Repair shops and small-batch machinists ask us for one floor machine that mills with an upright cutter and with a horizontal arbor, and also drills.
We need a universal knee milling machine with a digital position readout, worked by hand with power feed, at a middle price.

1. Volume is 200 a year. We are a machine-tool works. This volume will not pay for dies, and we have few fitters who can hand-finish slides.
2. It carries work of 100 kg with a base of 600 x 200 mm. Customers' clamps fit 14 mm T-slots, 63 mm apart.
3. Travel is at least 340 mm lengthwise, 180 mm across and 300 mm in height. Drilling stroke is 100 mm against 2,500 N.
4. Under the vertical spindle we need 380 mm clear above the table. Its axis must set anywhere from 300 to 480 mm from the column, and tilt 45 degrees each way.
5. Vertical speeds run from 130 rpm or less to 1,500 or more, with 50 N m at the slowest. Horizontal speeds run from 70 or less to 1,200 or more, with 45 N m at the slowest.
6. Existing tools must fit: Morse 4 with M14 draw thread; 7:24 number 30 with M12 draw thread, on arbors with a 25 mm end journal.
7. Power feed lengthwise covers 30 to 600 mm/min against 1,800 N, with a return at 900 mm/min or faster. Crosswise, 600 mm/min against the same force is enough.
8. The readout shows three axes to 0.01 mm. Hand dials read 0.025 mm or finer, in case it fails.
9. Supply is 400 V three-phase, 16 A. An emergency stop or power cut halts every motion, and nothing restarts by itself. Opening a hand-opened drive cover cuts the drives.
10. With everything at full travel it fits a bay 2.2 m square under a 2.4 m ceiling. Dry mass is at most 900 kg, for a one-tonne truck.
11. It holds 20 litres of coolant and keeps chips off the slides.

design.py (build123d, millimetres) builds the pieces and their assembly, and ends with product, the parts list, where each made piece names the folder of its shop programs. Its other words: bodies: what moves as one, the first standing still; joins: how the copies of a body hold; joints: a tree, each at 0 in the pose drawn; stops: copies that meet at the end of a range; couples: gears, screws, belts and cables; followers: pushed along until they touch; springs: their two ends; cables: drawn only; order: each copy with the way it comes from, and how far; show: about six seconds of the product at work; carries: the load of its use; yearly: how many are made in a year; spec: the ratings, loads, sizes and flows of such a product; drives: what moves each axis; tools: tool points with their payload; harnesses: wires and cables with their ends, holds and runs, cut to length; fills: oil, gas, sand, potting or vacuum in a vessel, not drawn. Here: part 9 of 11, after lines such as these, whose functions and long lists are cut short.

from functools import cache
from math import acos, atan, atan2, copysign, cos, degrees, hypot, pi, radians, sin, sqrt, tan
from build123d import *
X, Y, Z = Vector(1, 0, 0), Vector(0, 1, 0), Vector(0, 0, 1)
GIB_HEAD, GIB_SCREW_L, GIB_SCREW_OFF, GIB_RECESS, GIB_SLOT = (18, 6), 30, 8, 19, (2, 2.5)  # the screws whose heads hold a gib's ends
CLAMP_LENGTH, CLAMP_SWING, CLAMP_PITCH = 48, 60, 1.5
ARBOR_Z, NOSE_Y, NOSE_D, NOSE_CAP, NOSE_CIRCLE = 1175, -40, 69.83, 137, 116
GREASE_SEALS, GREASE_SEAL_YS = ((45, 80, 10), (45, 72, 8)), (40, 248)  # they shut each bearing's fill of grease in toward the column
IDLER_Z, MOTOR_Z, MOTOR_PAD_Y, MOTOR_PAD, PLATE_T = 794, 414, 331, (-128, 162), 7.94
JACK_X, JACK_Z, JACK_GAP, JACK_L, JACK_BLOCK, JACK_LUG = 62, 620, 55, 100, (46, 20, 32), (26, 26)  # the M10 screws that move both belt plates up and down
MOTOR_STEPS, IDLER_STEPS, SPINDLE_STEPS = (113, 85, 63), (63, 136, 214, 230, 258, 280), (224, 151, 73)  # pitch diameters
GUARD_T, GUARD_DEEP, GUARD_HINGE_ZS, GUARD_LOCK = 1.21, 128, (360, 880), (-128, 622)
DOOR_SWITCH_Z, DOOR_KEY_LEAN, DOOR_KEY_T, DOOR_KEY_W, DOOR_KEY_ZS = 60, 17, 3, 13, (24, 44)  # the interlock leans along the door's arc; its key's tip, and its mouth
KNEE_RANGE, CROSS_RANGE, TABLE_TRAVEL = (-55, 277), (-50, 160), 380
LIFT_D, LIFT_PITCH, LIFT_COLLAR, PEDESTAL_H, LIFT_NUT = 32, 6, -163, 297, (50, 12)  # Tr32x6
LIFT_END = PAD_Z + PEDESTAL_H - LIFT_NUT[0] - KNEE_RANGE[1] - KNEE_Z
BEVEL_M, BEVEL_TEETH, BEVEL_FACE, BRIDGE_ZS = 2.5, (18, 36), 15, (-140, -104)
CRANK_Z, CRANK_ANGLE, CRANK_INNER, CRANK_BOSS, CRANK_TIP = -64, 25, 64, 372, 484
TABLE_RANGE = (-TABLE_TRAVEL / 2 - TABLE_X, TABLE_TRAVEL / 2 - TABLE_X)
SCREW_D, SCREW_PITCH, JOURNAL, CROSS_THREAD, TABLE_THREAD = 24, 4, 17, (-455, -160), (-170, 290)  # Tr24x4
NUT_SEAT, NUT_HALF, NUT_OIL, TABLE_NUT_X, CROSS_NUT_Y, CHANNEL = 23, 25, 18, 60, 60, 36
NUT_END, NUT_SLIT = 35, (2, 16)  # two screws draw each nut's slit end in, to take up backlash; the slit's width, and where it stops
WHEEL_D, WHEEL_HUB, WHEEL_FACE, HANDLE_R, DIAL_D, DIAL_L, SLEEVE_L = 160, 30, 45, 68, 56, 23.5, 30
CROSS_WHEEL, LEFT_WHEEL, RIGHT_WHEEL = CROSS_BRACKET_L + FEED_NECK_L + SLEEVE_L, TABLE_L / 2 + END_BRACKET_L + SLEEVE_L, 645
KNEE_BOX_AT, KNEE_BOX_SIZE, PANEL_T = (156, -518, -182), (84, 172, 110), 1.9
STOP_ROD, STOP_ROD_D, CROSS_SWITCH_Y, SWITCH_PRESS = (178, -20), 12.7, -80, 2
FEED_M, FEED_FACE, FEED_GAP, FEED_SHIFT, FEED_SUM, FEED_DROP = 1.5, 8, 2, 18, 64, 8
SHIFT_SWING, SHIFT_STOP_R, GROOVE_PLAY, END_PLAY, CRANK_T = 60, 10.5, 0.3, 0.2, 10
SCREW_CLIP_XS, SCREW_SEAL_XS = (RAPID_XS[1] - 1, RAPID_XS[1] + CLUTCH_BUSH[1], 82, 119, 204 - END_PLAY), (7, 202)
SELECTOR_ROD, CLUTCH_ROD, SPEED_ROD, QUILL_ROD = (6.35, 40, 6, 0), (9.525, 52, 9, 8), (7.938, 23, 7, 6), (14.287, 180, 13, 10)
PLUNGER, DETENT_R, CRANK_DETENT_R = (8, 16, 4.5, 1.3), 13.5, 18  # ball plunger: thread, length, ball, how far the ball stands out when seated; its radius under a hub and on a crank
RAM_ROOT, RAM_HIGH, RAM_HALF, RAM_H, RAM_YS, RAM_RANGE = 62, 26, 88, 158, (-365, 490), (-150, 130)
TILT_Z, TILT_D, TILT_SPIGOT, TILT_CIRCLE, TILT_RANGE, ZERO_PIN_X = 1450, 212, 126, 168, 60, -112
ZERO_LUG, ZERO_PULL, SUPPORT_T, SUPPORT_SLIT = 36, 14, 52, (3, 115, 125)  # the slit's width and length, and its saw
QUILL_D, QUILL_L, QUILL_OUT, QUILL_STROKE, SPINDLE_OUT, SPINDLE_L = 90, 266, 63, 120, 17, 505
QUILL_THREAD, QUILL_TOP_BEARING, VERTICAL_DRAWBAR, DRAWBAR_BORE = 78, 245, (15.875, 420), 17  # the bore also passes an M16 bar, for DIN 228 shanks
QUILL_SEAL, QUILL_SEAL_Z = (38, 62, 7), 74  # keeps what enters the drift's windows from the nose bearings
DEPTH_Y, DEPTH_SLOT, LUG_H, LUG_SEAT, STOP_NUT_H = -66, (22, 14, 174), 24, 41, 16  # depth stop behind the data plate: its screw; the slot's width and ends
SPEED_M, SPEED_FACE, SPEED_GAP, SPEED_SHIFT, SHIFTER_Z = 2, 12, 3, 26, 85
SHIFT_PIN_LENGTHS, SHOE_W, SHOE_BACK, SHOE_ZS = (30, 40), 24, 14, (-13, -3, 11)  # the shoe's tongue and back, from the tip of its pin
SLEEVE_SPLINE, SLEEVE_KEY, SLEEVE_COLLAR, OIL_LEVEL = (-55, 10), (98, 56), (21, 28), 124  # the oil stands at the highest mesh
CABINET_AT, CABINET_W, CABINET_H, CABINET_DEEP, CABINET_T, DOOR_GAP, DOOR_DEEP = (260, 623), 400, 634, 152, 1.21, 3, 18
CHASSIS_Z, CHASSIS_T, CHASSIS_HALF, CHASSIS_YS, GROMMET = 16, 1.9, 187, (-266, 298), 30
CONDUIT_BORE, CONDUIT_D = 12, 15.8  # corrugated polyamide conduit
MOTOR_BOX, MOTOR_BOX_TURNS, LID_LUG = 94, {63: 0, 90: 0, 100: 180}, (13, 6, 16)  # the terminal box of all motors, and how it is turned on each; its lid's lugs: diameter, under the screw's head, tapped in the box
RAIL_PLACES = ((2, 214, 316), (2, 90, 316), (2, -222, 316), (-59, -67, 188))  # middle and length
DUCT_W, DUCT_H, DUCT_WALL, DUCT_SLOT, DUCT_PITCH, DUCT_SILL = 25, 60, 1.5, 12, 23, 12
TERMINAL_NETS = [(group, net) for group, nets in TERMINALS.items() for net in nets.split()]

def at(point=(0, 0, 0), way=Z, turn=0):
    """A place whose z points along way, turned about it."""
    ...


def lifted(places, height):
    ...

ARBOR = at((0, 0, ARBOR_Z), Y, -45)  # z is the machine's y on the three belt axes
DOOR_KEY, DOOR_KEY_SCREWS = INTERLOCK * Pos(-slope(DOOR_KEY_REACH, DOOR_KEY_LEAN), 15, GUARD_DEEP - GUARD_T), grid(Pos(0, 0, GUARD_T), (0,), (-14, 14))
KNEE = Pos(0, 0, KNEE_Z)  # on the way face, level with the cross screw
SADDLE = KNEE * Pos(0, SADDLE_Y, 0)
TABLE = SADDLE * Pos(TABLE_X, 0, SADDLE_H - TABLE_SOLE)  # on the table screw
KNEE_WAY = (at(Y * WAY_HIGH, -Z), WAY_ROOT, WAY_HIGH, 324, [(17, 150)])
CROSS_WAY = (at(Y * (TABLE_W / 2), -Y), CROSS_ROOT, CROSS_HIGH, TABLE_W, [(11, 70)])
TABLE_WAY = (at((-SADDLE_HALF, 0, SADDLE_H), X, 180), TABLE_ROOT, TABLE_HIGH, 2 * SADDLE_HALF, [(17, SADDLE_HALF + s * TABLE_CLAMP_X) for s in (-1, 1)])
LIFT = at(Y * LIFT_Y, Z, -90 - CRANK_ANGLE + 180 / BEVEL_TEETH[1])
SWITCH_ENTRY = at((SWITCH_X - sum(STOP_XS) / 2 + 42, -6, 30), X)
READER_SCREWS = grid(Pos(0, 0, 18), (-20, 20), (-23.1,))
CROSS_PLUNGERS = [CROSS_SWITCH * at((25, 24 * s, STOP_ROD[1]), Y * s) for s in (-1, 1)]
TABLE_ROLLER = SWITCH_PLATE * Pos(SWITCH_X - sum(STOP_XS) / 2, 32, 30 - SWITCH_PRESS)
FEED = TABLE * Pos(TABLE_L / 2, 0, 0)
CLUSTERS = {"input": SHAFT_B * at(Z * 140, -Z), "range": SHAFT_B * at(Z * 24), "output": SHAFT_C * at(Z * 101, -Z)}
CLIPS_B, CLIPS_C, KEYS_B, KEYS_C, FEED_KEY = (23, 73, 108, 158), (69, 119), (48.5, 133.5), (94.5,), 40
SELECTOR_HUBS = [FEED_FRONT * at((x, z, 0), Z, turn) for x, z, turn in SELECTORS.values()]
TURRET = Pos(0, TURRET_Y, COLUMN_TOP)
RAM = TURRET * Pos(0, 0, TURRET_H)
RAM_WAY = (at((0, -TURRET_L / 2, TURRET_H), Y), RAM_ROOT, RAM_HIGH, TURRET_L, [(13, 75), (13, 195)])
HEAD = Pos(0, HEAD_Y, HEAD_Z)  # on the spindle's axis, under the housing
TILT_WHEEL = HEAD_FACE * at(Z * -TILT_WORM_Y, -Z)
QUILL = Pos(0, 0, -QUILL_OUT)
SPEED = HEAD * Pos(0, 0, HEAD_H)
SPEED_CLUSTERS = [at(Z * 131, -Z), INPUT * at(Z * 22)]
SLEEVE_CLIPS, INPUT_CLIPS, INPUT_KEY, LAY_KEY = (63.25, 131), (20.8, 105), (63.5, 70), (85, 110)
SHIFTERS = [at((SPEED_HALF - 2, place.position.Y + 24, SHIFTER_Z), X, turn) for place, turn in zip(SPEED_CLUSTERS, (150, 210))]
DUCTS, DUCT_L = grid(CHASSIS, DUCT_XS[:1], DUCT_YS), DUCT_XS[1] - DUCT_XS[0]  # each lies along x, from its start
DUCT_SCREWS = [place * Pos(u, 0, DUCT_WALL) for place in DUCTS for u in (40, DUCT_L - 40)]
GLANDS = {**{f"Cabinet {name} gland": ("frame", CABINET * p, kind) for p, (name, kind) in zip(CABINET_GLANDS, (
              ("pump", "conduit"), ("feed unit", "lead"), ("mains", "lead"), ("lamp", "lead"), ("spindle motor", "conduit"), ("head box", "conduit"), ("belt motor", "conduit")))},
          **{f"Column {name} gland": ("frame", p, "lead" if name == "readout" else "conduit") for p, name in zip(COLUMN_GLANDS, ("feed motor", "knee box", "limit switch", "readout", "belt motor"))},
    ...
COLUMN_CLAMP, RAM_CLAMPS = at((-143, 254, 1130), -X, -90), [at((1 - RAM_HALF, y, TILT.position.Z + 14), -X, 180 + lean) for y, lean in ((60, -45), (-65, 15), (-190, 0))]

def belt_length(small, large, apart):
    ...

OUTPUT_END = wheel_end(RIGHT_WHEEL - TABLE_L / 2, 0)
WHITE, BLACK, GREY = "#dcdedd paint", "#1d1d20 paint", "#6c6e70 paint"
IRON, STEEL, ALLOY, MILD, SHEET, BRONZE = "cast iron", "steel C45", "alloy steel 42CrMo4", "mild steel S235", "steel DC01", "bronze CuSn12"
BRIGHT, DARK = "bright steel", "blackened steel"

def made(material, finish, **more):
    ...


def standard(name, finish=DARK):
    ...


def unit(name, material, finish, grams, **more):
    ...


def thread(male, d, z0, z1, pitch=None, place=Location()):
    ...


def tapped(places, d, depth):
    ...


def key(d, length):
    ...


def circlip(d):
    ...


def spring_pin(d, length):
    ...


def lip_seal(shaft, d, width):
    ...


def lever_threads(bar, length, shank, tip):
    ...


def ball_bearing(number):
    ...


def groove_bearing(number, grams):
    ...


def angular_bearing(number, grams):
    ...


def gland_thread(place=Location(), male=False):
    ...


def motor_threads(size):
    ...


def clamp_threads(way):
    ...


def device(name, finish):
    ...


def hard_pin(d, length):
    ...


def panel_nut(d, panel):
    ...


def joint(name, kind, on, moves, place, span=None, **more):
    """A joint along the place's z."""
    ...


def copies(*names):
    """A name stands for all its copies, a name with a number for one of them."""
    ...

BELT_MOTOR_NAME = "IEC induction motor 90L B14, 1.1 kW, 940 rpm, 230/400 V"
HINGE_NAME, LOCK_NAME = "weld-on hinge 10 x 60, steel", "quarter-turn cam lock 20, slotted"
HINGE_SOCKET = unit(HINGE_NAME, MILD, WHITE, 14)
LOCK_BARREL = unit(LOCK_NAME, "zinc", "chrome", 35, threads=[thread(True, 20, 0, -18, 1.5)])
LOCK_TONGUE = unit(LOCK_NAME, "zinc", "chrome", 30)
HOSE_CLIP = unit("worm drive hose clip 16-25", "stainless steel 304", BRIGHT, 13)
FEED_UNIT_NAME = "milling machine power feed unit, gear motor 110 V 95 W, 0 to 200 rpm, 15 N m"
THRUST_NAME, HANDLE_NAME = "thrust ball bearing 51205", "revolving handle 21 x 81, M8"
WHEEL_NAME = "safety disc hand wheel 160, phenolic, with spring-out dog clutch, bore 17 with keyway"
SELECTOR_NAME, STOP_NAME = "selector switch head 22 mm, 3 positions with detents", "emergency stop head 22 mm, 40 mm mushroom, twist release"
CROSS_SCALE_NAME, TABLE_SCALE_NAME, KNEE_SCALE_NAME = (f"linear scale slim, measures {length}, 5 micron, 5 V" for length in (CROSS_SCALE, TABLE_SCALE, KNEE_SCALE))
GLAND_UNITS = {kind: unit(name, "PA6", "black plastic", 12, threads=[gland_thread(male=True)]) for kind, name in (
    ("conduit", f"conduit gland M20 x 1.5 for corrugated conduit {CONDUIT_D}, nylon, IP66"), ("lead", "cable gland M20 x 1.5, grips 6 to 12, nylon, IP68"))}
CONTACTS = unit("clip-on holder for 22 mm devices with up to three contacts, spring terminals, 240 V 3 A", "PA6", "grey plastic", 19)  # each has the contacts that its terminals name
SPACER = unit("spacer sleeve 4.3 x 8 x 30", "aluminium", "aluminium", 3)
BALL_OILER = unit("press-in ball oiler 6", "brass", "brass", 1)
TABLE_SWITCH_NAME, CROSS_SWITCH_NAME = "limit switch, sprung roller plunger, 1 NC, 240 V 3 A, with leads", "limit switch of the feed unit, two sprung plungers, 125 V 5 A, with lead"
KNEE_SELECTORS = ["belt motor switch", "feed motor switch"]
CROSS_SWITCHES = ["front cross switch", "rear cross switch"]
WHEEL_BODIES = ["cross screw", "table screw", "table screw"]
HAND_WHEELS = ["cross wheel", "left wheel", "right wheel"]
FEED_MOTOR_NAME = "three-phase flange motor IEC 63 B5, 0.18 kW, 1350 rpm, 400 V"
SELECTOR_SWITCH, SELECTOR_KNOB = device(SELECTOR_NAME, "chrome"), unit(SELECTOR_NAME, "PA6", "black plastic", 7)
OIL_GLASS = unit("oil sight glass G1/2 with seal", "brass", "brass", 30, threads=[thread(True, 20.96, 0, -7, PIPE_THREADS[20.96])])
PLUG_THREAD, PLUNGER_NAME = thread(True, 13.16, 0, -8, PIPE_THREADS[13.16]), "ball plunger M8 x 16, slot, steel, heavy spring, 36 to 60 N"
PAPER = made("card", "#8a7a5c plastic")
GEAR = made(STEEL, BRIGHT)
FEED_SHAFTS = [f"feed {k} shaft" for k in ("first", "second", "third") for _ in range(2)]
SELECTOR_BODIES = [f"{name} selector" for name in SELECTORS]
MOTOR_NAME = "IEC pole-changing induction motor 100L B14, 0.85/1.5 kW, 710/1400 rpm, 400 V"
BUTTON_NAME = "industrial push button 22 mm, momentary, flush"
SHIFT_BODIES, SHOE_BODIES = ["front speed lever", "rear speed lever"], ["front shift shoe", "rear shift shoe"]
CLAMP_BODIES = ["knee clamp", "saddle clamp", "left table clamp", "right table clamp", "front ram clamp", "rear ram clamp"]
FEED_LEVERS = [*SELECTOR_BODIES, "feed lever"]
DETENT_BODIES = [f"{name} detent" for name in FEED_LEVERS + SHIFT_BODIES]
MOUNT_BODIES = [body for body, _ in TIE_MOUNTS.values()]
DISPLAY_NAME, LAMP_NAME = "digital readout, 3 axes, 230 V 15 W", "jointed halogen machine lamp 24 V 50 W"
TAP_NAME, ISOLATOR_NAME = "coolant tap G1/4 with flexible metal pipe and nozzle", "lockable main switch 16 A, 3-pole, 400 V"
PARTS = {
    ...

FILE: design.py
    "Arbor rear inner ring": (["horizontal spindle"], angular_bearing(7208, 200)),
    "Arbor rear outer ring": (["frame"], angular_bearing(7208, 170)),
    "Arbor lock nut": (["horizontal spindle"], unit("precision lock nut M40 x 1.5, 58 x 14, face holes, axial locking screws", STEEL, DARK, 140, threads=[thread(False, 40, 0, 14, 1.5)])),
    "Front grease seal": (["frame"], lip_seal(*GREASE_SEALS[0])),
    "Rear grease seal": (["frame"], lip_seal(*GREASE_SEALS[1])),
    "Nose cap": (["frame"], made(STEEL, BRIGHT)),
    "Nose seal": (["frame"], unit("rotary shaft seal 70 x 85 x 8, type A, nbr", "rubber NBR", "black rubber", 24)),
    "Nose cap screw": (["frame"] * 4, standard("ISO4762 M8x20")),
    "Tail cap": (["frame"], made(STEEL, DARK)),
    "Tail seal": (["frame"], unit("rotary shaft seal 35 x 52 x 7, type A, nbr", "rubber NBR", "black rubber", 13)),
    "Tail cap screw": (["frame"] * 4, standard("ISO4762 M6x20")),
    "Spindle pulley key": (["horizontal spindle"], key(35, 32)),
    "Spindle pulley": (["horizontal spindle"], made(IRON, "cast iron")),
    "Spindle pulley screw": (["horizontal spindle"], standard("ISO4026 M8x10")),
    "Horizontal drawbar": (["horizontal drawbar"], made(STEEL, DARK)),
    "Drawbar head": (["horizontal drawbar", "vertical spindle"], made(STEEL, DARK)),
    "Drawbar pin": (["horizontal drawbar"], spring_pin(4, 20)),
    "Idler plate": (["frame"], made(MILD, DARK)),
    "Idler stud": (["frame"], made("structural steel S355", BRIGHT)),
    "Idler bolt": (["frame"] * 2, standard("ISO4017 M10x25")),
    "Idler inner ring": (["frame"] * 2, ball_bearing(6204)),
    "Idler outer ring": (["idler"] * 2, ball_bearing(6204)),
    "Idler spacer": (["frame"], made(MILD, BRIGHT)),
    "Idler circlip": (["frame"], circlip(20)),
    "Idler bore clip": (["idler"], unit("bore circlip DIN 472 47 x 1.75, groove 49.5 x 1.85", "spring steel", DARK, 7, flexible=True)),
    "Idler pulley": (["idler"], made(IRON, "cast iron")),
    "Motor plate": (["frame"], made(MILD, DARK)),
    "Motor plate bolt": (["frame"] * 4, standard("ISO4017 M10x25")),
    "Jack lug": (["frame"] * 2, made(MILD, DARK)),
    "Jack screw": (["frame"] * 2, standard(f"ISO4017 M10x{JACK_L}")),
    "Jack nut": (["frame"] * 4, standard("ISO4032 M10")),
    "Jack block": (["frame"] * 2, made(STEEL, DARK)),
    "Jack block screw": (["frame"] * 4, standard("ISO4762 M8x25")),
    "Belt motor case": (["frame"], unit(BELT_MOTOR_NAME, "aluminium", BLACK, 13730, threads=motor_threads(90))),
    "Belt motor shaft": (["belt motor"], unit(BELT_MOTOR_NAME, STEEL, BRIGHT, 1110)),
    "Belt motor screw": (["frame"] * 4, standard("ISO4762 M8x20")),
    "Motor pulley": (["belt motor"], made(IRON, "cast iron")),
    "Motor pulley screw": (["belt motor"], standard("ISO4026 M8x10")),
    "Upper belt": (["frame"], unit(f"cogged V-belt AX, 13 x 8, inside length {belt_length(IDLER_STEPS[0], SPINDLE_STEPS[0], ARBOR_Z - IDLER_Z)}", "rubber", "black rubber", 130, flexible=True)),
    "Lower belt": (["frame"], unit(f"cogged V-belt AX, 13 x 8, inside length {belt_length(MOTOR_STEPS[2], IDLER_STEPS[5], IDLER_Z - MOTOR_Z)}", "rubber", "black rubber", 140, flexible=True)),
    "Guard frame": (["frame"], made(SHEET, WHITE)),
    "Guard frame screw": (["frame"] * 6, standard("ISO7045 M5x10", BRIGHT)),
    "Guard hinge pin": (["frame"] * 2, unit(HINGE_NAME, MILD, WHITE, 22)),
    "Guard post": (["frame"], made("free-cutting steel 11SMnPb30", "zinc steel", threads=[thread(True, 8, -14, 0)])),
    "Interlock bracket": (["frame"], made(SHEET, "zinc steel")),
    "Interlock bracket screw": (["frame"] * 2, standard("ISO4762 M5x16")),
    "Door switch": (["frame"], unit("tongue-operated safety interlock switch, 2 NC with positive opening, 240 V 3 A, with lead", "PA6-GF30 V0", "black plastic", 70)),
    "Door key": (["belt door"], unit("actuator tongue for a safety interlock, for hinged doors", "stainless steel 304", BRIGHT, 26, threads=tapped(lifted(DOOR_KEY_SCREWS, -GUARD_T), 4, DOOR_KEY_T))),
    "Door key screw": (["belt door"] * 2, standard("ISO7045 M4x10", BRIGHT)),
    "Door switch screw": (["frame"] * 2, standard("ISO4762 M4x35")),
    "Guard door": (["belt door"], made(SHEET, WHITE)),
    "Guard hinge socket": (["belt door"] * 2, HINGE_SOCKET),
    "Guard lock barrel": (["belt door"], LOCK_BARREL),
    "Guard lock nut": (["belt door"], panel_nut(20, GUARD_T)),
    "Guard lock tongue": (["belt door lock"], LOCK_TONGUE),
    "Pedestal": (["frame"], made(IRON, WHITE)),
    "Pedestal washer": (["frame"] * 2, standard("ISO7089 M10", BRIGHT)),
    "Pedestal screw": (["frame"] * 2, standard("ISO4762 M10x40")),
    "Lift nut": (["frame"], made(BRONZE, "bronze", threads=[thread(False, LIFT_D, -LIFT_NUT[0], LIFT_NUT[1], LIFT_PITCH)])),
    "Lift oiler": (["frame"], BALL_OILER),
    "Lift nut screw": (["frame"] * 3, standard("ISO4762 M6x25")),
    "Knee": (["knee"], made("cast iron GJL-300", WHITE, threads=clamp_threads(KNEE_WAY))),
    "Knee gib": (["knee"], made(IRON, "ground steel")),
    "Knee oiler": (["knee"] * 2, BALL_OILER),
    "Knee wiper": (["knee"] * 2, made("rubber NBR", "dark grey rubber")),
    "Knee wiper screw": (["knee"] * 4, standard("ISO7045 M4x12", BRIGHT)),
    "Way cover": (["knee"], unit("flat pleated way cover 128 x 14, 36 to 260 long, with end strips", "rubber NBR", "black rubber", 60)),
    "Cover foot screw": (["knee"] * 2, standard("ISO7045 M4x12", BRIGHT)),
    "Cover head screw": (["saddle"] * 2, standard("ISO7045 M4x12", BRIGHT)),
    "Chip plate": (["saddle"], made(SHEET, "zinc steel")),
    "Lift screw": (["lift screw"], made(STEEL, BRIGHT, threads=[thread(True, LIFT_D, LIFT_END, LIFT_COLLAR, LIFT_PITCH), thread(True, 12, CRANK_Z - 21, CRANK_Z - 4)])),
    "Knee stop screw": (["knee"], standard("ISO4026 M12x25")),
    "Thrust housing washer": (["knee"], unit(THRUST_NAME, "bearing steel 100Cr6", "ground steel", 68)),
    "Thrust shaft washer": (["lift screw"], unit(THRUST_NAME, "bearing steel 100Cr6", "ground steel", 42)),
    "Lift inner ring": (["lift screw"], ball_bearing(6205)),
    "Lift outer ring": (["knee"], ball_bearing(6205)),
    "Bevel key": (["lift screw"], key(20, 14)),
    "Bevel wheel": (["lift screw"], made(STEEL, BRIGHT)),
    "Bevel washer": (["lift screw"], standard("ISO7089 M12")),
    "Bevel nut": (["lift screw"], standard("ISO7040 M12")),
    "Crank shaft": (["crank"], made(STEEL, BRIGHT)),
    "Bevel pinion": (["crank"], made(STEEL, BRIGHT)),
    "Bevel pin": (["crank"], standard("ISO2338 5x30")),
    "Crank inner ring": (["crank"] * 2, ball_bearing(6205)),
    "Crank outer ring": (["knee"] * 2, ball_bearing(6205)),
    "Crank flange": (["knee"], made(STEEL, BRIGHT)),
    "Index plate": (["knee"], made("aluminium 5052-H32", "aluminium")),
    "Index rivet": (["knee"] * 2, unit("round head grooved pin ISO 8746 2 x 5", MILD, "zinc steel", 0.2)),
    "Crank flange screw": (["knee"] * 3, standard("ISO4762 M5x16")),
    "Crank collar": (["crank"], made(STEEL, BRIGHT)),
    "Crank collar screw": (["crank"], standard("ISO4026 M8x10")),
    "Crank dial": (["crank"], made(STEEL, "chrome")),
    "Crank dial screw": (["crank"], unit("knurled thumb screw DIN 464 M5 x 20", MILD, "zinc steel", 14, threads=[thread(True, 5, 0, -20)])),
    "Saddle": (["saddle"], made("cast iron GJL-300", WHITE, threads=clamp_threads(CROSS_WAY) + clamp_threads(TABLE_WAY))),
    "Saddle gib": (["saddle"], made(IRON, "ground steel")),
    "Table gib": (["saddle"], made(IRON, "ground steel")),
    "Wiper": (["saddle"] * 2, made("rubber NBR", "dark grey rubber")),
    "Wiper screw": (["saddle"] * 6, standard("ISO7045 M4x12", BRIGHT)),
    "Wiper foot screw": (["saddle"] * 4, standard("ISO7045 M4x12", BRIGHT)),
    "Saddle oiler": (["saddle"] * 6, BALL_OILER),
    "Feed nut": (["saddle"], made(BRONZE, "bronze", threads=[thread(False, SCREW_D, -NUT_END, NUT_HALF, SCREW_PITCH, at(way=Y))])),
    "Cross nut": (["saddle"], made(BRONZE, "bronze", threads=[thread(False, SCREW_D, -NUT_HALF, NUT_END, SCREW_PITCH, at(way=Y))])),
    "Cross nut screw": (["saddle"] * 2, standard("ISO4762 M8x30")),
    "Cross nut dowel": (["saddle"] * 2, standard("ISO2338 6x30")),
    "Feed nut screw": (["saddle"], standard("ISO4762 M8x20")),
    "Backlash screw": (["saddle"] * 4, standard("ISO4762 M5x20")),
    "Cross screw": (["cross screw"], made(STEEL, BRIGHT, threads=[thread(True, SCREW_D, *CROSS_THREAD, SCREW_PITCH), thread(True, 12, CROSS_WHEEL + 29, CROSS_WHEEL + 44)])),
    "Cross bracket": (["knee"], made(IRON, WHITE)),
    "Cross dowel": (["knee"] * 2, standard("ISO2338 6x30")),
    "Cross spacer": (["cross screw"], made(STEEL, BRIGHT)),
    "Cross bracket screw": (["knee"] * 2, standard("ISO4762 M8x25")),
    "Cross inner ring": (["cross screw"] * 2, angular_bearing(7003, 21)),
    "Cross outer ring": (["knee"] * 2, angular_bearing(7003, 19)),
    "Feed unit key": (["cross screw"], key(JOURNAL, 20)),
    "Feed unit case": (["knee"], unit(FEED_UNIT_NAME, "aluminium", WHITE, 4600)),
    "Feed unit sleeve": (["cross screw"], unit(FEED_UNIT_NAME, STEEL, BRIGHT, 160)),
    "Feed unit cap": (["knee"], unit(FEED_UNIT_NAME, "ABS", "black plastic", 120)),
    "Feed unit lever": (["cross feed lever"], unit(FEED_UNIT_NAME, "aluminium", WHITE, 90)),
    "Feed unit grip": (["cross feed lever"], unit(FEED_UNIT_NAME, "ABS", "#3a4048 plastic", 15)),
    "Feed unit speed knob": (["cross feed lever"], unit(FEED_UNIT_NAME, "ABS", "#3a4048 plastic", 12)),
    "Feed unit switch": (["knee"], unit(FEED_UNIT_NAME, "rubber", "black rubber", 10)),
    "Feed unit rapid button": (["knee"], unit(FEED_UNIT_NAME, "rubber", "#b9b52c plastic", 6)),
    "Feed unit lamp": (["knee"], unit(FEED_UNIT_NAME, "PC", "#17403a plastic", 3)),
    "Table": (["table"], made("cast iron GJL-300", "ground steel")),
    "Table screw": (["table screw"], made(STEEL, BRIGHT, threads=[thread(True, SCREW_D, *TABLE_THREAD, SCREW_PITCH), thread(True, 12, -LEFT_WHEEL - 29, -LEFT_WHEEL - 44)])),
    "Feed output shaft": (["table screw"], made(STEEL, BRIGHT, threads=[thread(True, 12, OUTPUT_END[0][1], OUTPUT_END[1][1])])),
    "Shear pin": (["table screw"], unit("grooved pin DIN 1473 2 x 18, brass", "brass", "brass", 0.5)),
    "End bracket": (["table"], made(IRON, WHITE)),
    "End dowel": (["table"] * 2, standard("ISO2338 6x20")),
    "Table spacer": (["table screw"], made(STEEL, BRIGHT)),
    "End bracket screw": (["table"] * 2, standard("ISO4762 M8x20")),
    "End thrust screw": (["table"] * 2, standard("ISO4762 M8x25")),
    "Table inner ring": (["table screw"] * 2, angular_bearing(7003, 21)),
    "Table outer ring": (["table"] * 2, angular_bearing(7003, 19)),
    "Dial sleeve": (WHEEL_BODIES, made(STEEL, "chrome")),
    "Dial": (WHEEL_BODIES[:2], made(STEEL, "chrome")),
    "Dial screw": (WHEEL_BODIES[:2], standard("ISO4026 M5x6")),
    "Wheel key": (WHEEL_BODIES, key(JOURNAL, 20)),
    "Wheel bush": (WHEEL_BODIES, unit(WHEEL_NAME, STEEL, DARK, 125)),
    "Hand wheel": (HAND_WHEELS, unit(WHEEL_NAME, "bakelite", "polished black plastic", 620, threads=tapped([Pos(HANDLE_R, 0, WHEEL_FACE)], 8, 16))),
    "Wheel handle": (HAND_WHEELS, unit(HANDLE_NAME, "bakelite", "polished black plastic", 24)),
    "Handle spindle": (HAND_WHEELS, unit(HANDLE_NAME, MILD, "chrome", 55, threads=[thread(True, 8, 0, -13)])),
    "Wheel washer": (WHEEL_BODIES, standard("ISO7089 M12", "chrome")),
    "Wheel nut": (WHEEL_BODIES, standard("DIN1587 M12", "chrome")),
    "Saddle stop": (["saddle"], made(STEEL, DARK)),
    "Switch plate": (["saddle"], made(STEEL, DARK)),
    "Saddle stop screw": (["saddle"] * 4, standard("ISO4762 M5x16")),
    "Table limit switch": (["saddle"], unit(TABLE_SWITCH_NAME, "zinc", BLACK, 240, threads=[gland_thread(SWITCH_ENTRY)])),
    "Table switch roller": (["table switch"], unit(TABLE_SWITCH_NAME, STEEL, DARK, 20)),
    "Table switch screw": (["saddle"] * 2, standard("ISO4762 M4x35")),
    "Table stop": (["table"] * 2, made(STEEL, DARK)),
    "Table stop screw": (["table"] * 4, standard("ISO4762 M5x16")),
    "Dog": (["table"] * 2, made(STEEL, DARK)),
    "Dog nut": (["table"] * 2, unit("T-slot nut DIN 508 M6 x 8", STEEL, DARK, 8, threads=[thread(False, 6, -1, -11)])),
    "Dog screw": (["table"] * 2, standard("ISO4762 M6x20")),
    "Drain elbow": (["table"], unit("hose elbow G3/8 x 15", "brass", "brass", 60, threads=[thread(True, 16.66, 0, -11, 1.337)])),
    "Drain hose clip": (["table"], unit("worm drive hose clip 12-22", "stainless steel 304", BRIGHT, 12)),
    "Cross limit switch": (["saddle"], unit(CROSS_SWITCH_NAME, "PA6", "black plastic", 114)),
    "Cross switch plunger": (CROSS_SWITCHES, unit(CROSS_SWITCH_NAME, STEEL, BRIGHT, 3)),
    "Cross switch screw": (["saddle"] * 2, standard("ISO4762 M4x35")),
    "Stop arm": (["knee"], made(MILD, DARK)),
    "Stop arm screw": (["knee"], standard("ISO4762 M8x20")),
    "Stop rod": (["knee"], made(STEEL, DARK)),
    "Stop collar": (["knee"] * 2, made(STEEL, DARK)),
    "Stop collar screw": (["knee"] * 2, standard("ISO4026 M5x6")),
    "Table scale": (["table"], unit(TABLE_SCALE_NAME, "aluminium", "aluminium", 330)),
    "Table scale screw": (["table"] * 2, standard("ISO4762 M4x25")),
    "Table reader": (["saddle"], unit(TABLE_SCALE_NAME, "zinc", "dark grey paint", 81)),
    "Table reader screw": (["saddle"] * 2, standard("ISO4762 M4x25")),
    "Table scale cover": (["table"], made("aluminium 5052-H32", "aluminium")),
    "Table cover screw": (["table"] * 3, standard("ISO7045 M4x10", BRIGHT)),
    "Cross scale": (["knee"], unit(CROSS_SCALE_NAME, "aluminium", "aluminium", 210)),
    "Cross scale screw": (["knee"] * 2, standard("ISO4762 M4x25")),
    "Cross reader": (["saddle"], unit(CROSS_SCALE_NAME, "zinc", "dark grey paint", 81, threads=tapped(READER_SCREWS, 4, 18))),
    "Reader arm": (["saddle"], made(SHEET, "zinc steel")),
    "Reader arm screw": (["saddle"] * 2, standard("ISO4762 M5x16")),
    "Reader spacer": (["saddle"] * 2, SPACER),
    "Cross reader screw": (["saddle"] * 2, standard("ISO4762 M4x45")),
    "Cross scale cover": (["knee"], made("aluminium 5052-H32", "aluminium")),
    "Cross cover screw": (["knee"] * 3, standard("ISO7045 M4x10", BRIGHT)),
    "Cover cap": (["knee"], made("aluminium 6061-T6", "black paint")),
    "Cover cap screw": (["knee"], standard("ISO7045 M4x10", BRIGHT)),
    "Knee scale": (["frame"], unit(KNEE_SCALE_NAME, "aluminium", "aluminium", 300)),
    "Knee scale screw": (["frame"] * 2, standard("ISO4762 M4x25")),
    "Knee reader": (["knee"], unit(KNEE_SCALE_NAME, "zinc", "dark grey paint", 81, threads=tapped(READER_SCREWS, 4, 18))),
    "Reader post": (["knee"] * 2, SPACER),
    "Reader plate": (["knee"], made(SHEET, "zinc steel")),
    "Reader post screw": (["knee"] * 2, standard("ISO4762 M4x45")),
    "Knee reader screw": (["knee"] * 2, standard("ISO4762 M4x10")),
    "Knee box": (["knee"], made("aluminium A356", WHITE)),
    "Knee box screw": (["knee"] * 2, standard("ISO4762 M6x12")),
    "Knee gland nut": (["knee"], panel_nut(20, CABINET_T)),
    "Knee panel": (["knee"], made("aluminium 5052-H32", "#b4b8c0 paint")),
    "Knee panel screw": (["knee"] * 4, standard("ISO7045 M4x12")),
    "Knee selector": (["knee"] * 2, SELECTOR_SWITCH),
    "Knee selector knob": (KNEE_SELECTORS, SELECTOR_KNOB),
    "Emergency stop": (["knee"], device(STOP_NAME, "#d8c22a plastic")),
    "Emergency stop head": (["knee"], unit(STOP_NAME, "PA6", "#c8202c plastic", 14)),
    "Knee button nut": (["knee"] * 3, panel_nut(22, PANEL_T)),
    "Knee contact block": (["knee"] * 3, CONTACTS),
    "Feed unit screw": (["knee"] * 2, standard("ISO4762 M6x50")),
    "Feed case": (["table"], made(IRON, WHITE)),
    "Feed case screw": (["table"] * 2, standard("ISO4762 M10x25")),
    "Feed case dowel": (["table"] * 2, standard("ISO2338 6x30")),
    "Cover gasket": (["table"], PAPER),
    "Feed cover dowel": (["table"] * 2, standard("ISO2338 6x20")),
    "Table screw seal": (["table"] * 2, lip_seal(JOURNAL, 30, 7)),
    "Worm seal": (["table"], lip_seal(22, 35, 7)),
    "Feed sight glass": (["table"], OIL_GLASS),
    "Front gasket": (["table"], PAPER),
    "Feed cover": (["table"], made(IRON, WHITE)),
    "Feed cover screw": (["table"] * 4, standard("ISO4762 M6x20", BRIGHT)),
    "Feed front": (["table"], made(IRON, "#cfd0d0 paint")),
    "Feed front screw": (["table"] * 4, standard("ISO4762 M6x12")),
    "Selector stop pin": (["table"] * 4, spring_pin(3, 10)),
    "Drain plug": (["table", "head"], unit("screw plug DIN 910 G1/4 with seal", MILD, DARK, 25, threads=[PLUG_THREAD])),
    "Breather": (["table", "head"], unit("filler and breather plug G1/4 with seal", "aluminium", "aluminium", 7, threads=[PLUG_THREAD])),
    "Detent": (["table"] * 3 + ["feed lever"] + ["head"] * 2, unit(PLUNGER_NAME, "mild steel", DARK, 4.7, threads=[thread(True, PLUNGER[0], -PLUNGER[1], 0)])),
    "Detent ball": (DETENT_BODIES, unit(PLUNGER_NAME, "hardened steel", "ground steel", 0.4)),
    "Feed motor case": (["table"], unit(FEED_MOTOR_NAME, "aluminium", WHITE, 4029, threads=motor_threads(63))),
    "Feed motor shaft": (["feed motor"], unit(FEED_MOTOR_NAME, STEEL, BRIGHT, 145)),
    "Feed motor stud": (["table"] * 4, standard("ISO4026 M8x30")),
    "Feed motor nut": (["table"] * 4, standard("ISO4032 M8", BRIGHT)),
    "Feed worm": (["feed motor"], made(ALLOY, BRIGHT)),
    "Feed first shaft": (["feed first shaft"], made(STEEL, BRIGHT)),
    "Feed worm wheel": (["feed first shaft"], made(BRONZE, "bronze")),
    "Feed slow gear": (["feed first shaft"], GEAR),
    "Feed fast gear": (["feed first shaft"], GEAR),
    "First shaft pin": (["feed first shaft"] * 3, spring_pin(4, 20)),
    "Feed second shaft": (["feed second shaft"], made(STEEL, BRIGHT)),
    "Second shaft key": (["feed second shaft"] * 2, key(12, FEED_KEY)),
    "Second shaft circlip": (["feed second shaft"] * 4, circlip(12)),
    "Feed third shaft": (["feed third shaft"], made(STEEL, BRIGHT)),
    "Feed low gear": (["feed third shaft"], GEAR),
    "Feed high gear": (["feed third shaft"], GEAR),
    "Third shaft pin": (["feed third shaft"] * 2, spring_pin(4, 20)),
    "Third shaft key": (["feed third shaft"], key(12, FEED_KEY)),
    "Third shaft circlip": (["feed third shaft"] * 2, circlip(12)),
    "Input cluster sleeve": (["input cluster"], GEAR),
    "Input cluster wheel": (["input cluster"], GEAR),
    "Range cluster sleeve": (["range cluster"], GEAR),
    "Range cluster wheel": (["range cluster"], GEAR),
    "Output cluster sleeve": (["output cluster"], GEAR),
    "Output cluster wheel": (["output cluster"], GEAR),
    "Feed inner ring": (FEED_SHAFTS, groove_bearing(6000, 9)),
    "Feed outer ring": (["table"] * 6, groove_bearing(6000, 10)),
    "Nose inner ring": (["table screw"], ball_bearing(6003)),
    "Nose outer ring": (["table"], ball_bearing(6003)),
    "Output inner ring": (["table screw"], groove_bearing(61803, 4)),
    "Output outer ring": (["table"], groove_bearing(61803, 4)),

    "Table screw circlip": (["table screw"] * len(SCREW_CLIP_XS), circlip(JOURNAL)),
    "Clutch key": (["table screw"], key(JOURNAL, 25)),
    "Feed clutch": (["feed clutch"], GEAR),
    "Clutch gear": (["clutch gear"], GEAR),
    "Clutch gear bush": (["clutch gear"] * 2 + ["rapid pinion"], unit("wrapped bronze bush 17 x 19 x 15", BRONZE, "bronze", 7)),
    "Clutch wheel": (["clutch gear"], GEAR),
    "Rapid wheel": (["feed first shaft"], GEAR),
    "Rapid wheel pin": (["feed first shaft"], spring_pin(4, 20)),
    "Rapid stud": (["table"] * 2, made(STEEL, BRIGHT)),
    "Rapid circlip": (["table"] * 2, circlip(8)),
    "Rapid bush": (["rapid cluster"] * 2 + ["rapid idler"] * 2, unit("wrapped bronze bush 8 x 10 x 8", BRONZE, "bronze", 2)),
    "Rapid cluster sleeve": (["rapid cluster"], GEAR),
    "Rapid cluster wheel": (["rapid cluster"], GEAR),
    "Rapid idler": (["rapid idler"], GEAR),
    "Rapid pinion": (["rapid pinion"], GEAR),
    "Dog ring": (["rapid pinion"], GEAR),
    "Clutch shaft": (["feed lever"], made(ALLOY, BRIGHT)),
    "Clutch shaft circlip": (["feed lever"], circlip(8)),
    "Clutch hub": (["feed lever"], made(STEEL, DARK)),
    "Clutch hub pin": (["feed lever"], spring_pin(4, 30)),
    "Clutch arm": (["clutch arm"], made(MILD, BRIGHT)),
    "Clutch arm pivot": (["clutch arm"], unit("shoulder screw ISO 7379 8 x 10, M6", ALLOY, DARK, 11, threads=[thread(True, 6, -10, -19.5)])),
    "Clutch pin": (["clutch arm", "feed lever"], hard_pin(6, 18)),
    "Clutch lever": (["feed lever"], made(STEEL, DARK, threads=lever_threads(*CLUTCH_ROD))),
    "Clutch knob": (["feed lever"], unit("ball knob DIN 319 C32, M8, black", "phenolic plastic", "polished black plastic", 23, threads=[thread(False, 8, 0, 14.4)])),
    "Selector": (SELECTOR_BODIES, made(STEEL, "chrome")),
    "Selector screw": (SELECTOR_BODIES, standard("ISO4026 M5x6")),
    "Selector shaft": (SELECTOR_BODIES, made(STEEL, BRIGHT)),
    "Selector seal": (FEED_LEVERS, standard("ORING 7.5x1.5", "black rubber")),
    "Selector lever": (SELECTOR_BODIES, made(STEEL, "chrome")),
    "Selector crank": (FEED_LEVERS, made(STEEL, DARK)),
    "Crank pin": (FEED_LEVERS, spring_pin(3, 16)),
    "Selector pin": (SELECTOR_BODIES, hard_pin(6, 35)),
    "Turret": (["turret"], made(IRON, WHITE, threads=clamp_threads(RAM_WAY))),
    "Turret oiler": (["turret"] * 2, BALL_OILER),
    "Turret bolt": (["turret"] * 4, unit("T-slot bolt DIN 787 M12 x 14 x 50", STEEL, DARK, 65, threads=[thread(True, 12, 5, 35)])),
    "Turret washer": (["turret"] * 4, standard("ISO7089 M12", BRIGHT)),
    "Turret nut": (["turret"] * 4, standard("ISO4032 M12", BRIGHT)),
    "Ram gib": (["turret"], made(IRON, "ground steel")),
    "Gib screw": (["knee"] * 2 + ["saddle"] * 4 + ["turret"] * 2, made(STEEL, BRIGHT, threads=[thread(True, 8, -GIB_SCREW_L, -2)])),
    "Ram pinion": (["ram pinion"], GEAR),
    "Bronze bush": (["turret", "head", "ram"], made(BRONZE, "bronze")),
    "Clamp screw": (CLAMP_BODIES, made(STEEL, "chrome", threads=[thread(True, 10, 12, CLAMP_LENGTH - 3)])),
    "Clamp handle": (CLAMP_BODIES, made(STEEL, "chrome")),
    "Ram": (["ram"], made(IRON, WHITE)),
    "Ram cover": (["ram"], made(SHEET, WHITE)),
    "Ram cover screw": (["ram"] * 4, standard("ISO7045 M5x10", BRIGHT)),
    "Ram oiler": (["ram"] * 2, BALL_OILER),
    "Ram rack": (["ram"], GEAR),
    "Rack screw": (["ram"] * 2, standard("ISO4762 M6x20")),
    "Ram stop screw": (["ram"] * 2, standard("ISO4762 M8x16")),
    "Arbor support": (["ram"], made(IRON, WHITE)),
    "Support screw": (["ram"], standard("ISO4762 M10x70")),
    "Tilt worm": (["tilt worm"], GEAR),
    "Tilt bush": (["ram"], made(BRONZE, "bronze")),
    "Tilt lock knob": (["ram"], unit("knurled knob 28, M8 x 22", "bakelite", "black plastic", 16, threads=[thread(True, 8, 0, -22)])),
    "Head housing": (["head"], made(IRON, BLACK)),
    "Head oiler": (["head"] * 3, BALL_OILER),
    "Quill wiper": (["head"], unit("rod wiper 90 x 98 x 5, metal case, nbr", "rubber NBR", "black rubber", 14)),
    "Tilt wheel": (["head"], GEAR),
    "Tilt wheel screw": (["head"] * 3, standard("ISO4762 M8x35")),
    "Head bolt": (["head"] * 3, unit("T-slot bolt DIN 787 M12 x 14 x 55", STEEL, DARK, 70, threads=[thread(True, 12, 5, 40)])),
    "Head washer": (["head"] * 3, standard("ISO7089 M12", BRIGHT)),
    "Head nut": (["head"] * 3, standard("ISO4032 M12", BRIGHT)),
    "Zero pin": (["zero pin"], made(STEEL, DARK)),
    "Zero pin screw": (["head"], standard("ISO4762 M4x10")),
    "Data plate": (["head"], made("aluminium 5052-H32", "aluminium")),
    "Quill": (["quill"], made(STEEL, "ground steel", threads=[thread(False, QUILL_THREAD, 0, 10, 1.5)])),
    "Quill retainer": (["quill"], made(STEEL, BRIGHT, threads=[thread(True, QUILL_THREAD, 0, 8.5, 1.5)])),
    "Spindle seal": (["quill"], lip_seal(52, 62, 8)),
    "Quill seal": (["quill"], lip_seal(*QUILL_SEAL)),
    "Vertical spindle": (["vertical spindle"], made(ALLOY, "ground steel", threads=[thread(True, 45, SPINDLE_OUT + 44, SPINDLE_OUT + 58, 1.5)])),
    "Quill nose inner ring": (["vertical spindle"] * 2, angular_bearing(7009, 135)),
    "Quill nose outer ring": (["quill"] * 2, angular_bearing(7009, 110)),
    "Spindle lock nut": (["vertical spindle"], unit("precision lock nut M45 x 1.5, 65 x 14, radial screws", STEEL, DARK, 170, threads=[thread(False, 45, 0, 14, 1.5)])),
    "Quill top inner ring": (["vertical spindle"], ball_bearing(6206)),
    "Quill top outer ring": (["quill"], ball_bearing(6206)),
    "Vertical drawbar": (["vertical spindle"], made(STEEL, DARK)),
    "Vertical drawbar pin": (["vertical spindle"], spring_pin(4, 20)),
    "Quill lug": (["quill"], made(STEEL, DARK)),
    "Quill lug screw": (["quill"], standard("ISO4762 M8x20")),
    "Stop nut": (["depth stop"], made(STEEL, DARK, threads=[thread(False, 12, 0, STOP_NUT_H)])),
    "Depth screw": (["depth screw"], made(STEEL, BRIGHT, threads=[thread(True, 12, DEPTH_SLOT[1] + 2, DEPTH_SLOT[2] - 21)])),
    "Depth wheel": (["depth screw"], made(STEEL, DARK)),
    "Depth wheel screw": (["depth screw"], standard("ISO4026 M5x6")),
    "Quill clamp": (["quill clamp"], unit("clamping lever M10 x 92 with brass tip", MILD, BLACK, 95, threads=[thread(True, 10, 3, 40)])),
    "Quill pinion": (["quill feed"], GEAR),
    "Lever hub key": (["quill feed"], key(20, 28)),
    "Fine wheel": (["quill feed"], made(BRONZE, "bronze")),
    "Lever hub": (["quill feed"], made(STEEL, "chrome")),
    "Depth dial": (["quill feed"], made(STEEL, DARK)),
    "Depth dial screw": (["quill feed"], standard("ISO4026 M5x6")),
    "Feed lever": (["quill feed"] * 3, made(STEEL, "chrome", threads=lever_threads(*QUILL_ROD))),
    "Feed lever knob": (["quill feed"] * 3, unit("ball knob DIN 319 C40, M10, black", "phenolic plastic", "polished black plastic", 44, threads=[thread(False, 10, 0, 18)])),
    "Clutch nut": (["quill feed"], unit("tension lever, tapped M12", MILD, DARK, 90, threads=[thread(False, 12, 0, 19)])),
    "Fine cover": (["head"], made(STEEL, DARK)),
    "Return spring": (["head"], unit("flat spiral spring 30 x 0.8 x 1480, case 54, 2.7 to 4 N m", "spring steel", DARK, 280)),
    "Spring cover": (["head"], made(STEEL, DARK)),
    "Spring cover screw": (["head"], standard("ISO4026 M5x6")),
    "Fine worm": (["fine feed"], GEAR),
    "Fine bush": (["head"], made(BRONZE, "bronze")),
    "Fine dial": (["fine feed"], made(STEEL, "chrome")),
    "Fine hand wheel": (["fine feed"], unit("two-spoke hand wheel 98, bore 12", "aluminium", BLACK, 90, threads=[thread(False, 5, 6, 13, place=at(Z * 10, X))])),
    "Fine feed screw": (["fine feed"] * 2, standard("ISO4026 M5x6")),
    "Guard arm": (["head"], made("aluminium 6061-T6", BLACK)),
    "Guard arm screw": (["head"] * 2, standard("ISO4762 M6x20")),
    "Guard holder": (["head"], unit("chip guard holder with interlock switch, 1 NC, 240 V 3 A, with lead", "PA6-GF30", "black plastic", 150, threads=tapped([at((-18, 0, -22), -X)], 5, 14))),
    "Guard holder screw": (["head"] * 2, standard("ISO4762 M5x40")),
    "Guard thumb screw": (["head"], unit("knurled knob 20, M5 x 28", "bakelite", "black plastic", 9, threads=[thread(True, 5, 0, -28)])),
    "Head box": (["head"], made("aluminium A356", WHITE)),
    "Head box screw": (["head"] * 2, standard("ISO4762 M6x12")),
    "Head gland nut": (["head"], panel_nut(20, CABINET_T)),
    "Head panel": (["head"], made("aluminium 5052-H32", "#c4c8d0 paint")),
    "Head panel screw": (["head"] * 4, standard("ISO7045 M4x12")),
    "Head button": (["head"] * 5, device(BUTTON_NAME, "chrome")),
    "Start button cap": (["head"] * 2, unit(BUTTON_NAME, "PC", "#19a08a plastic", 3)),
    "Stop button cap": (["head"] * 2, unit(BUTTON_NAME, "PC", "#c42838 plastic", 3)),
    "Reverse button cap": (["head"], unit(BUTTON_NAME, "PC", "white plastic", 3)),
    "Head selector": (["head"], SELECTOR_SWITCH),
    "Head selector knob": (["pole switch"], SELECTOR_KNOB),
    "Head button nut": (["head"] * 6, panel_nut(22, PANEL_T)),
    "Head contact block": (["head"] * 6, CONTACTS),
    "Speed case": (["head"], made(IRON, BLACK)),
    "Speed case screw": (["head"] * 4, standard("ISO4762 M8x35")),
    "Speed lid": (["head"], made(IRON, BLACK)),
    "Speed lid screw": (["head"] * 6, standard("ISO4762 M6x20")),
    "Shifter stop pin": (["head"] * 2, spring_pin(3, 10)),
    "Lid gasket": (["head"], PAPER),
    "Lid dowel": (["head"] * 2, standard("ISO2338 6x20")),
    "Sealing ring": (["head"] * 4, unit("sealing ring DIN 7603 A 8 x 14 x 1, copper", "copper", "copper", 1)),
    "Speed sight glass": (["head"], OIL_GLASS),
    "Drawbar cap": (["head"], unit("hole plug 56", "LDPE", "black plastic", 10)),
    "Name plate": (["head"], made("aluminium 5052-H32", "#30323a paint")),
    "Sleeve seal": (["head"], lip_seal(40, 62, 7)),
    "Drive sleeve": (["drive sleeve"], made(ALLOY, BRIGHT)),
    "Sleeve key": (["drive sleeve"], key(40, SLEEVE_KEY[1])),
    "Sleeve circlip": (["drive sleeve"] * 2, circlip(40)),
    "Sleeve inner ring": (["drive sleeve"], ball_bearing(6008)),
    "Sleeve top inner ring": (["drive sleeve"], groove_bearing(6007, 76)),
    "Sleeve outer ring": (["head"], ball_bearing(6008)),
    "Sleeve top outer ring": (["head"], groove_bearing(6007, 74)),
    "Spindle cluster sleeve": (["spindle cluster"], GEAR),
    "Spindle cluster wheel": (["spindle cluster"], GEAR),
    "Lay shaft": (["lay shaft"], made(STEEL, BRIGHT)),
    "Lay key": (["lay shaft"], key(25, LAY_KEY[1])),
    "Lay first gear": (["lay shaft"], GEAR),
    "Lay second gear": (["lay shaft"], GEAR),
    "Lay third gear": (["lay shaft"], GEAR),
    "Lay fourth gear": (["lay shaft"], GEAR),
    "Lay circlip": (["lay shaft"], circlip(25)),
    "Speed inner ring": (["lay shaft", "lay shaft", "input shaft"], groove_bearing(6203, 32)),
    "Speed outer ring": (["head"] * 3, groove_bearing(6203, 33)),
    "Input shaft": (["input shaft"], made(STEEL, BRIGHT)),
    "Input key": (["input shaft"], key(20, 70)),
    "Input circlip": (["input shaft"] * 2, circlip(20)),
    "Input inner ring": (["input shaft"], groove_bearing(6009, 124)),
    "Input outer ring": (["head"], groove_bearing(6009, 118)),
    "Motor cluster sleeve": (["motor cluster"], GEAR),
    "Motor cluster wheel": (["motor cluster"], GEAR),
    "Spindle motor case": (["head"], unit(MOTOR_NAME, "aluminium", "#2a2a2c paint", 18990, threads=motor_threads(100))),
    "Spindle motor shaft": (["input shaft"], unit(MOTOR_NAME, STEEL, BRIGHT, 1890)),
    "Spindle motor screw": (["head"] * 4, standard("ISO4762 M8x30")),
    "Speed shifter": (SHIFT_BODIES, made(STEEL, "chrome")),
    "Shifter shaft": (SHIFT_BODIES, made(STEEL, BRIGHT)),
    "Shifter hub pin": (SHIFT_BODIES, spring_pin(4, 30)),
    "Speed crank pin": (SHIFT_BODIES, spring_pin(4, 20)),
    "Shifter seal": (SHIFT_BODIES, standard("ORING 11.5x1.5", "black rubber")),
    "Speed crank": (SHIFT_BODIES, made(STEEL, BRIGHT)),
    "Spindle shift pin": (["front speed lever"], hard_pin(8, SHIFT_PIN_LENGTHS[0])),
    "Motor shift pin": (["rear speed lever"], hard_pin(8, SHIFT_PIN_LENGTHS[1])),
    "Shift shoe": (SHOE_BODIES, made(BRONZE, "bronze")),
    "Core plug": (["head"] * 2, unit("cup plug DIN 443 10", MILD, "zinc steel", 1)),
    "Speed lever": (SHIFT_BODIES, made(STEEL, "chrome", threads=lever_threads(*SPEED_ROD))),
    "Speed lever knob": (SHIFT_BODIES, unit("ball knob DIN 319 C20, M6, black", "phenolic plastic", "polished black plastic", 6, threads=[thread(False, 6, 0, 9)])),
    "Cabinet": (["frame"], made(SHEET, "#cdd0d2 paint")),
    "Cabinet bolt": (["frame"] * 4, standard("ISO4762 M8x16")),
    "Cabinet grommet": (["frame"], unit("rubber grommet for a 30 mm hole, 30 x 24", "rubber", "black rubber", 4)),
    "Earth stud": (["cabinet door"], unit("weld stud M6 x 12, ISO 13918 PT, steel 4.8, copper plated", MILD, "copper", 3, threads=[thread(True, 6, 1, 12)])),
    "Earth nut": (["cabinet door", "frame"], standard("ISO4032 M6", "zinc steel")),
    "Chassis post": (["frame"] * 4, unit("tapped weld boss M6, 14 x 15", MILD, BRIGHT, 14, threads=[thread(False, 6, 0, CHASSIS_Z - CABINET_T)])),
    "Chassis": (["frame"], made("galvanised steel DX51D", "zinc steel")),
    "Chassis screw": (["frame"] * 4, standard("ISO4762 M6x12")),
    **{name: (["frame"] * count, unit(f"DIN rail 35 x 7.5 x {length}", MILD, "zinc steel", round(length / 3)))
       for name, count, (*_, length) in zip(("Rail", "Short rail"), (3, 1), RAIL_PLACES[2:])},
    "Rail screw": (["frame"] * 8, standard("ISO7045 M4x10", BRIGHT)),
    "Breaker": (["frame"] * 4, unit("circuit breaker 3-pole C6 400 V, rail clip", "PA6-GF30 V0", "light grey plastic", 204)),
    "Contactor": (["frame"] * 10, unit("contactor 3-pole 9 A, 1 NO + 1 NC, with hand-reset overload relay in series with its coil 24 V, rail clip", "PA6-GF30 V0", "light grey plastic", 260)),
    "Control relay": (["frame"], unit("control relay 1 NO 6 A, coil 24 V, rail clip", "PA6-GF30 V0", "light grey plastic", 130)),
    "Terminal row": (["frame"], unit(f"{len(TERMINAL_NETS)} rail terminals 2.5 mm2 24 A, with earth terminals and end stops, rail clip", "PA6-GF30 V0", "light grey plastic", 440)),
    "Fuse terminal": (["frame"] * 3, unit("fuse terminal with 5 x 20 slow fuse, 250 V, rail clip", "PA6-GF30 V0", "black plastic", 18)),
    "Transformer": (["frame"], unit("control transformer 400 V to 230 V tapped at 110 V, and a separate 24 V, 250 VA", "electrical steel M400-50A", "dark grey paint", 4200)),
    "Transformer screw": (["frame"] * 4, standard("ISO7045 M4x10", BRIGHT)),
    "Isolator": (["frame"], unit(ISOLATOR_NAME, "PA6-GF30 V0", "grey plastic", 110, threads=[thread(False, 22, -CABINET_T, -14, 1.5)])),
    "Isolator handle": (["frame"], unit(ISOLATOR_NAME, "PA6", "#c8202c plastic", 30, threads=[thread(True, 22, 0, -14, 1.5)])),
    "Cabinet gland nut": (["frame"] * 7, panel_nut(20, CABINET_T)),
    "Mains plug": (["frame"], unit("mains plug IEC 60309, 3P+N+E, 400 V 16 A", "PA6", "#c8202c plastic", 170)),
    "Cabinet post": (["frame"], made("free-cutting steel 11SMnPb30", "zinc steel")),
    "Cabinet post nut": (["frame"], standard("ISO4032 M8", BRIGHT)),
    "Door seal": (["frame"], unit("edge seal profile, EPDM, 2.1 m", "rubber EPDM", "black rubber", 130)),
    "Cabinet hinge pin": (["frame"] * 2, unit(HINGE_NAME, MILD, WHITE, 22)),
    "Cabinet door": (["cabinet door"], made(SHEET, "#cdd0d2 paint")),
    "Cabinet hinge socket": (["cabinet door"] * 2, HINGE_SOCKET),
    "Cabinet lock barrel": (["cabinet door"], LOCK_BARREL),
    "Cabinet lock nut": (["cabinet door"], panel_nut(20, CABINET_T)),
    "Cabinet lock tongue": (["cabinet lock"], LOCK_TONGUE),
    "Arm bracket": (["frame"], made("aluminium 6061-T6", GREY)),
    "Arm bracket screw": (["frame"] * 2, standard("ISO4762 M8x20")),
    "Arm pivot bolt": (["frame"], standard("ISO4762 M10x70")),
    "Arm pivot nut": (["frame"], standard("ISO7040 M10")),
    "Readout arm": (["readout arm"], made("aluminium 6063-T6", GREY)),
    "Tool rack": (["readout arm"], made(SHEET, GREY)),
    "Tool rack screw": (["readout arm"] * 2, standard("ISO7045 M5x10")),
    "Display": (["readout arm"], unit(DISPLAY_NAME, "aluminium", "#a9b8c4 paint", 1900, threads=[thread(False, 8, 0, 16)])),
    "Display screen": (["readout arm"], unit(DISPLAY_NAME, "acrylic", "polished black plastic", 40)),
    "Display keypad": (["readout arm"], unit(DISPLAY_NAME, "PET", "#d5dde6 plastic", 35)),
    "Display screw": (["readout arm"], standard("ISO4762 M8x50")),
    "Lamp base": (["frame"], unit(LAMP_NAME, "aluminium", "aluminium", 350)),
    "Lamp screw": (["frame"] * 2, standard("ISO4762 M5x16")),
    "Lamp arm": (["lamp"], unit(LAMP_NAME, "aluminium", "chrome", 650)),
    "Lamp bezel": (["lamp"], unit(LAMP_NAME, "bakelite", "black plastic", 50)),
    "Lamp glass": (["lamp"], unit(LAMP_NAME, "glass", "clear", 35)),
    "Coolant tap": (["frame"], unit(TAP_NAME, "brass", DARK, 220, threads=[thread(False, 13.16, 34, 44, 1.337)])),
    "Tap hose clip": (["frame"], HOSE_CLIP),
    "Tap screw": (["frame"] * 2, standard("ISO4762 M5x16")),
    "Coolant pipe": (["frame"], unit(TAP_NAME, MILD, "chrome", 260, threads=[thread(True, 13.16, 35, 44, 1.337)])),
    **{name: ([body], GLAND_UNITS[kind]) for name, (body, _, kind) in GLANDS.items()},
    "Interlock gland nut": (["head"], panel_nut(20, CABINET_T)),
    "Motor lid": (["table", "head", "frame"], unit(f"terminal box lid {MOTOR_BOX} x {MOTOR_BOX} with gasket, supplied with the motor", "aluminium", "#2a2a2c paint", 120)),
    "Motor lid screw": (["table"] * 4 + ["head"] * 4 + ["frame"] * 4, standard("ISO7045 M4x12", BRIGHT)),
    "Duct": (["frame"] * len(DUCTS), unit(f"slotted wiring duct {DUCT_W} x {DUCT_H}, cut to {DUCT_L}", "PVC", "grey plastic", 60)),
    "Duct cover": (["frame"] * len(DUCTS), unit(f"clip-on cover for wiring duct {DUCT_W}, cut to {DUCT_L}", "PVC", "grey plastic", 20)),
    "Duct screw": (["frame"] * len(DUCT_SCREWS), standard("ISO7045 M4x10", BRIGHT)),
    "Tie mount": (MOUNT_BODIES, unit("screw-on cable tie mount for M4 and ties to 5 wide, nylon", "PA6", "black plastic", 1)),
    "Tie mount screw": (MOUNT_BODIES, standard("ISO7045 M4x10", BRIGHT)),
    "Conduit clamp": (["frame"] + ["ram"] * len(RAM_CLAMPS), unit(f"twin clamp for corrugated conduit {CONDUIT_D}, with foot, for M6", "PA6", "black plastic", 14)),
    "Conduit clamp screw": (["frame"] + ["ram"] * len(RAM_CLAMPS), standard("ISO4762 M6x20")),
    "Earth washer": (["frame", "frame", "knee", "head", "cabinet door"], unit("toothed lock washer DIN 6797 A 6.4", "spring steel", "zinc steel", 0.3)),
    "Earth screw": (["frame", "frame", "knee", "head"], standard("ISO4762 M6x12", "zinc steel")),
}

# A standard part that serves in several places is one piece; its copies are numbered on, in the order of PARTS and of the assembly.
FASTENERS = {"ISO4762": "Cap screw", "ISO7045": "Pan screw", "ISO4026": "Set screw", "ISO4017": "Bolt", "ISO4032": "Nut", "ISO7089": "Washer", "ISO2338": "Pin"}
SHARED = {"Ball oiler": BALL_OILER, "Button nut": panel_nut(22, PANEL_T), "Contact block": CONTACTS, "Reader spacer": SPACER, "Sight glass": OIL_GLASS,
          "Cable gland": GLAND_UNITS["conduit"], "Lead gland": GLAND_UNITS["lead"],
          "Ring nut": panel_nut(20, CABINET_T), "Hinge socket": HINGE_SOCKET, "Wheel key": key(JOURNAL, 20), "Circlip 8": circlip(8),
          "Circlip 20": circlip(20), "Lock barrel": LOCK_BARREL, "Lock tongue": LOCK_TONGUE, "Selector switch": SELECTOR_SWITCH, "Selector switch knob": SELECTOR_KNOB,
          "Hose clip": HOSE_CLIP, "Bearing 7003 inner ring": angular_bearing(7003, 21), "Bearing 7003 outer ring": angular_bearing(7003, 19),
          "Feed key": key(12, FEED_KEY), "Feed circlip": circlip(12), **{f"Spring pin {d}x{length}": spring_pin(d, length) for d, length in ((3, 10), (4, 20), (4, 30))}}
PIECES, COPIES, BODIES, COUNTS = {}, {}, {"frame": []}, {}
for name, (bodies, entry) in PARTS.items():
    norm, _, size = entry.get("bought", "").partition(" ")
    uses = sum(other.get("bought") == entry.get("bought") for _, other in PARTS.values())
    piece = f"{FASTENERS[norm]} {size}" if norm in FASTENERS and uses > 1 else name
    piece = " ".join(["Bearing", size, *name.split()[-2:]]) if norm == "BEARING" and uses > 2 else piece
    piece = next((shared for shared, other in SHARED.items() if other == entry), piece)
    PIECES[piece] = entry if norm else {"folder": name.lower().replace(" ", "_"), **entry}
    for body in bodies:
        COUNTS[piece] = COUNTS.get(piece, 0) + 1
        COPIES.setdefault(name, []).append(f"{piece}-{COUNTS[piece]}")
        BODIES.setdefault(body, []).append(COPIES[name][-1])

# The sliding clusters: their shaft, place and shift; their lever, what carries it, its place and swing; the pin or shoe in the groove; the ball and the piece in which it catches
SHIFTS = {**{f"{name} cluster": (f"feed {shaft} shaft", FEED * CLUSTERS[name], way * FEED_SHIFT, f"{name} selector", "table", FEED * SELECTOR_HUBS[k], SHIFT_SWING,
                                 f"Selector pin-{k + 1}", [f"Detent ball-{k + 1}", f"Selector-{k + 1}"])
             for k, (name, shaft, way) in enumerate((("input", "second", -1), ("range", "second", 1), ("output", "third", -1)))},
          **{f"{name} cluster": (shaft, SPEED * SPEED_CLUSTERS[k], SPEED_SHIFT, SHIFT_BODIES[k], "head", SPEED * SHIFTERS[k], way * SHIFT_SWING,
                                 f"Shift shoe-{k + 1}", [f"Detent ball-{k + 5}", f"Speed crank-{k + 1}"])
             for k, (name, shaft, way) in enumerate((("spindle", "drive sleeve", 1), ("motor", "input shaft", -1)))}}


def turning(name, on, place):
    return joint(name, "hinge", on, name, place)


# What is set with a tool and then left has no joint: gibs, belt plates, dogs, stop collars, dials, the arbor support, the spring's cover, and the nuts that free turret and head
JOINTS = [
    joint("knee", "slide", "frame", "knee", KNEE, KNEE_RANGE, holds_by=["Lift screw-1", "Lift nut-1"]),
    joint("saddle", "slide", "knee", "saddle", SADDLE * at(way=Y), CROSS_RANGE),
    joint("table", "slide", "saddle", "table", TABLE * at(way=X), TABLE_RANGE),
    joint("table switch", "slide", "saddle", "table switch", SADDLE * TABLE_ROLLER, (0, 2 * SWITCH_PRESS)),
    *(joint(name, "slide", "saddle", name, SADDLE * place, (-2 * SWITCH_PRESS, 0)) for name, place in zip(CROSS_SWITCHES, CROSS_PLUNGERS)),
    joint("swing", "hinge", "frame", "turret", TURRET, (-180, 180), holds_by=copies("Turret bolt-1", "Column-1"), after={"readout arm": 90, "lamp": 45}),
    joint("ram", "slide", "turret", "ram", RAM * at(way=Y), RAM_RANGE),
    joint("tilt", "hinge", "ram", "head", HEAD * TILT_WHEEL, (-TILT_RANGE, TILT_RANGE), holds_by=copies("Head bolt-1", "Ram-1"), after={"zero pin": ZERO_PULL}),
    joint("quill", "slide", "head", "quill", HEAD, (-QUILL_STROKE, 0), holds_by=["Quill clamp-1", "Quill-1"]),
    turning("vertical spindle", "quill", HEAD * QUILL),
    turning("horizontal spindle", "frame", ARBOR),
    turning("lift screw", "knee", KNEE * LIFT * Pos(0, 0, BRIDGE_ZS[1])),
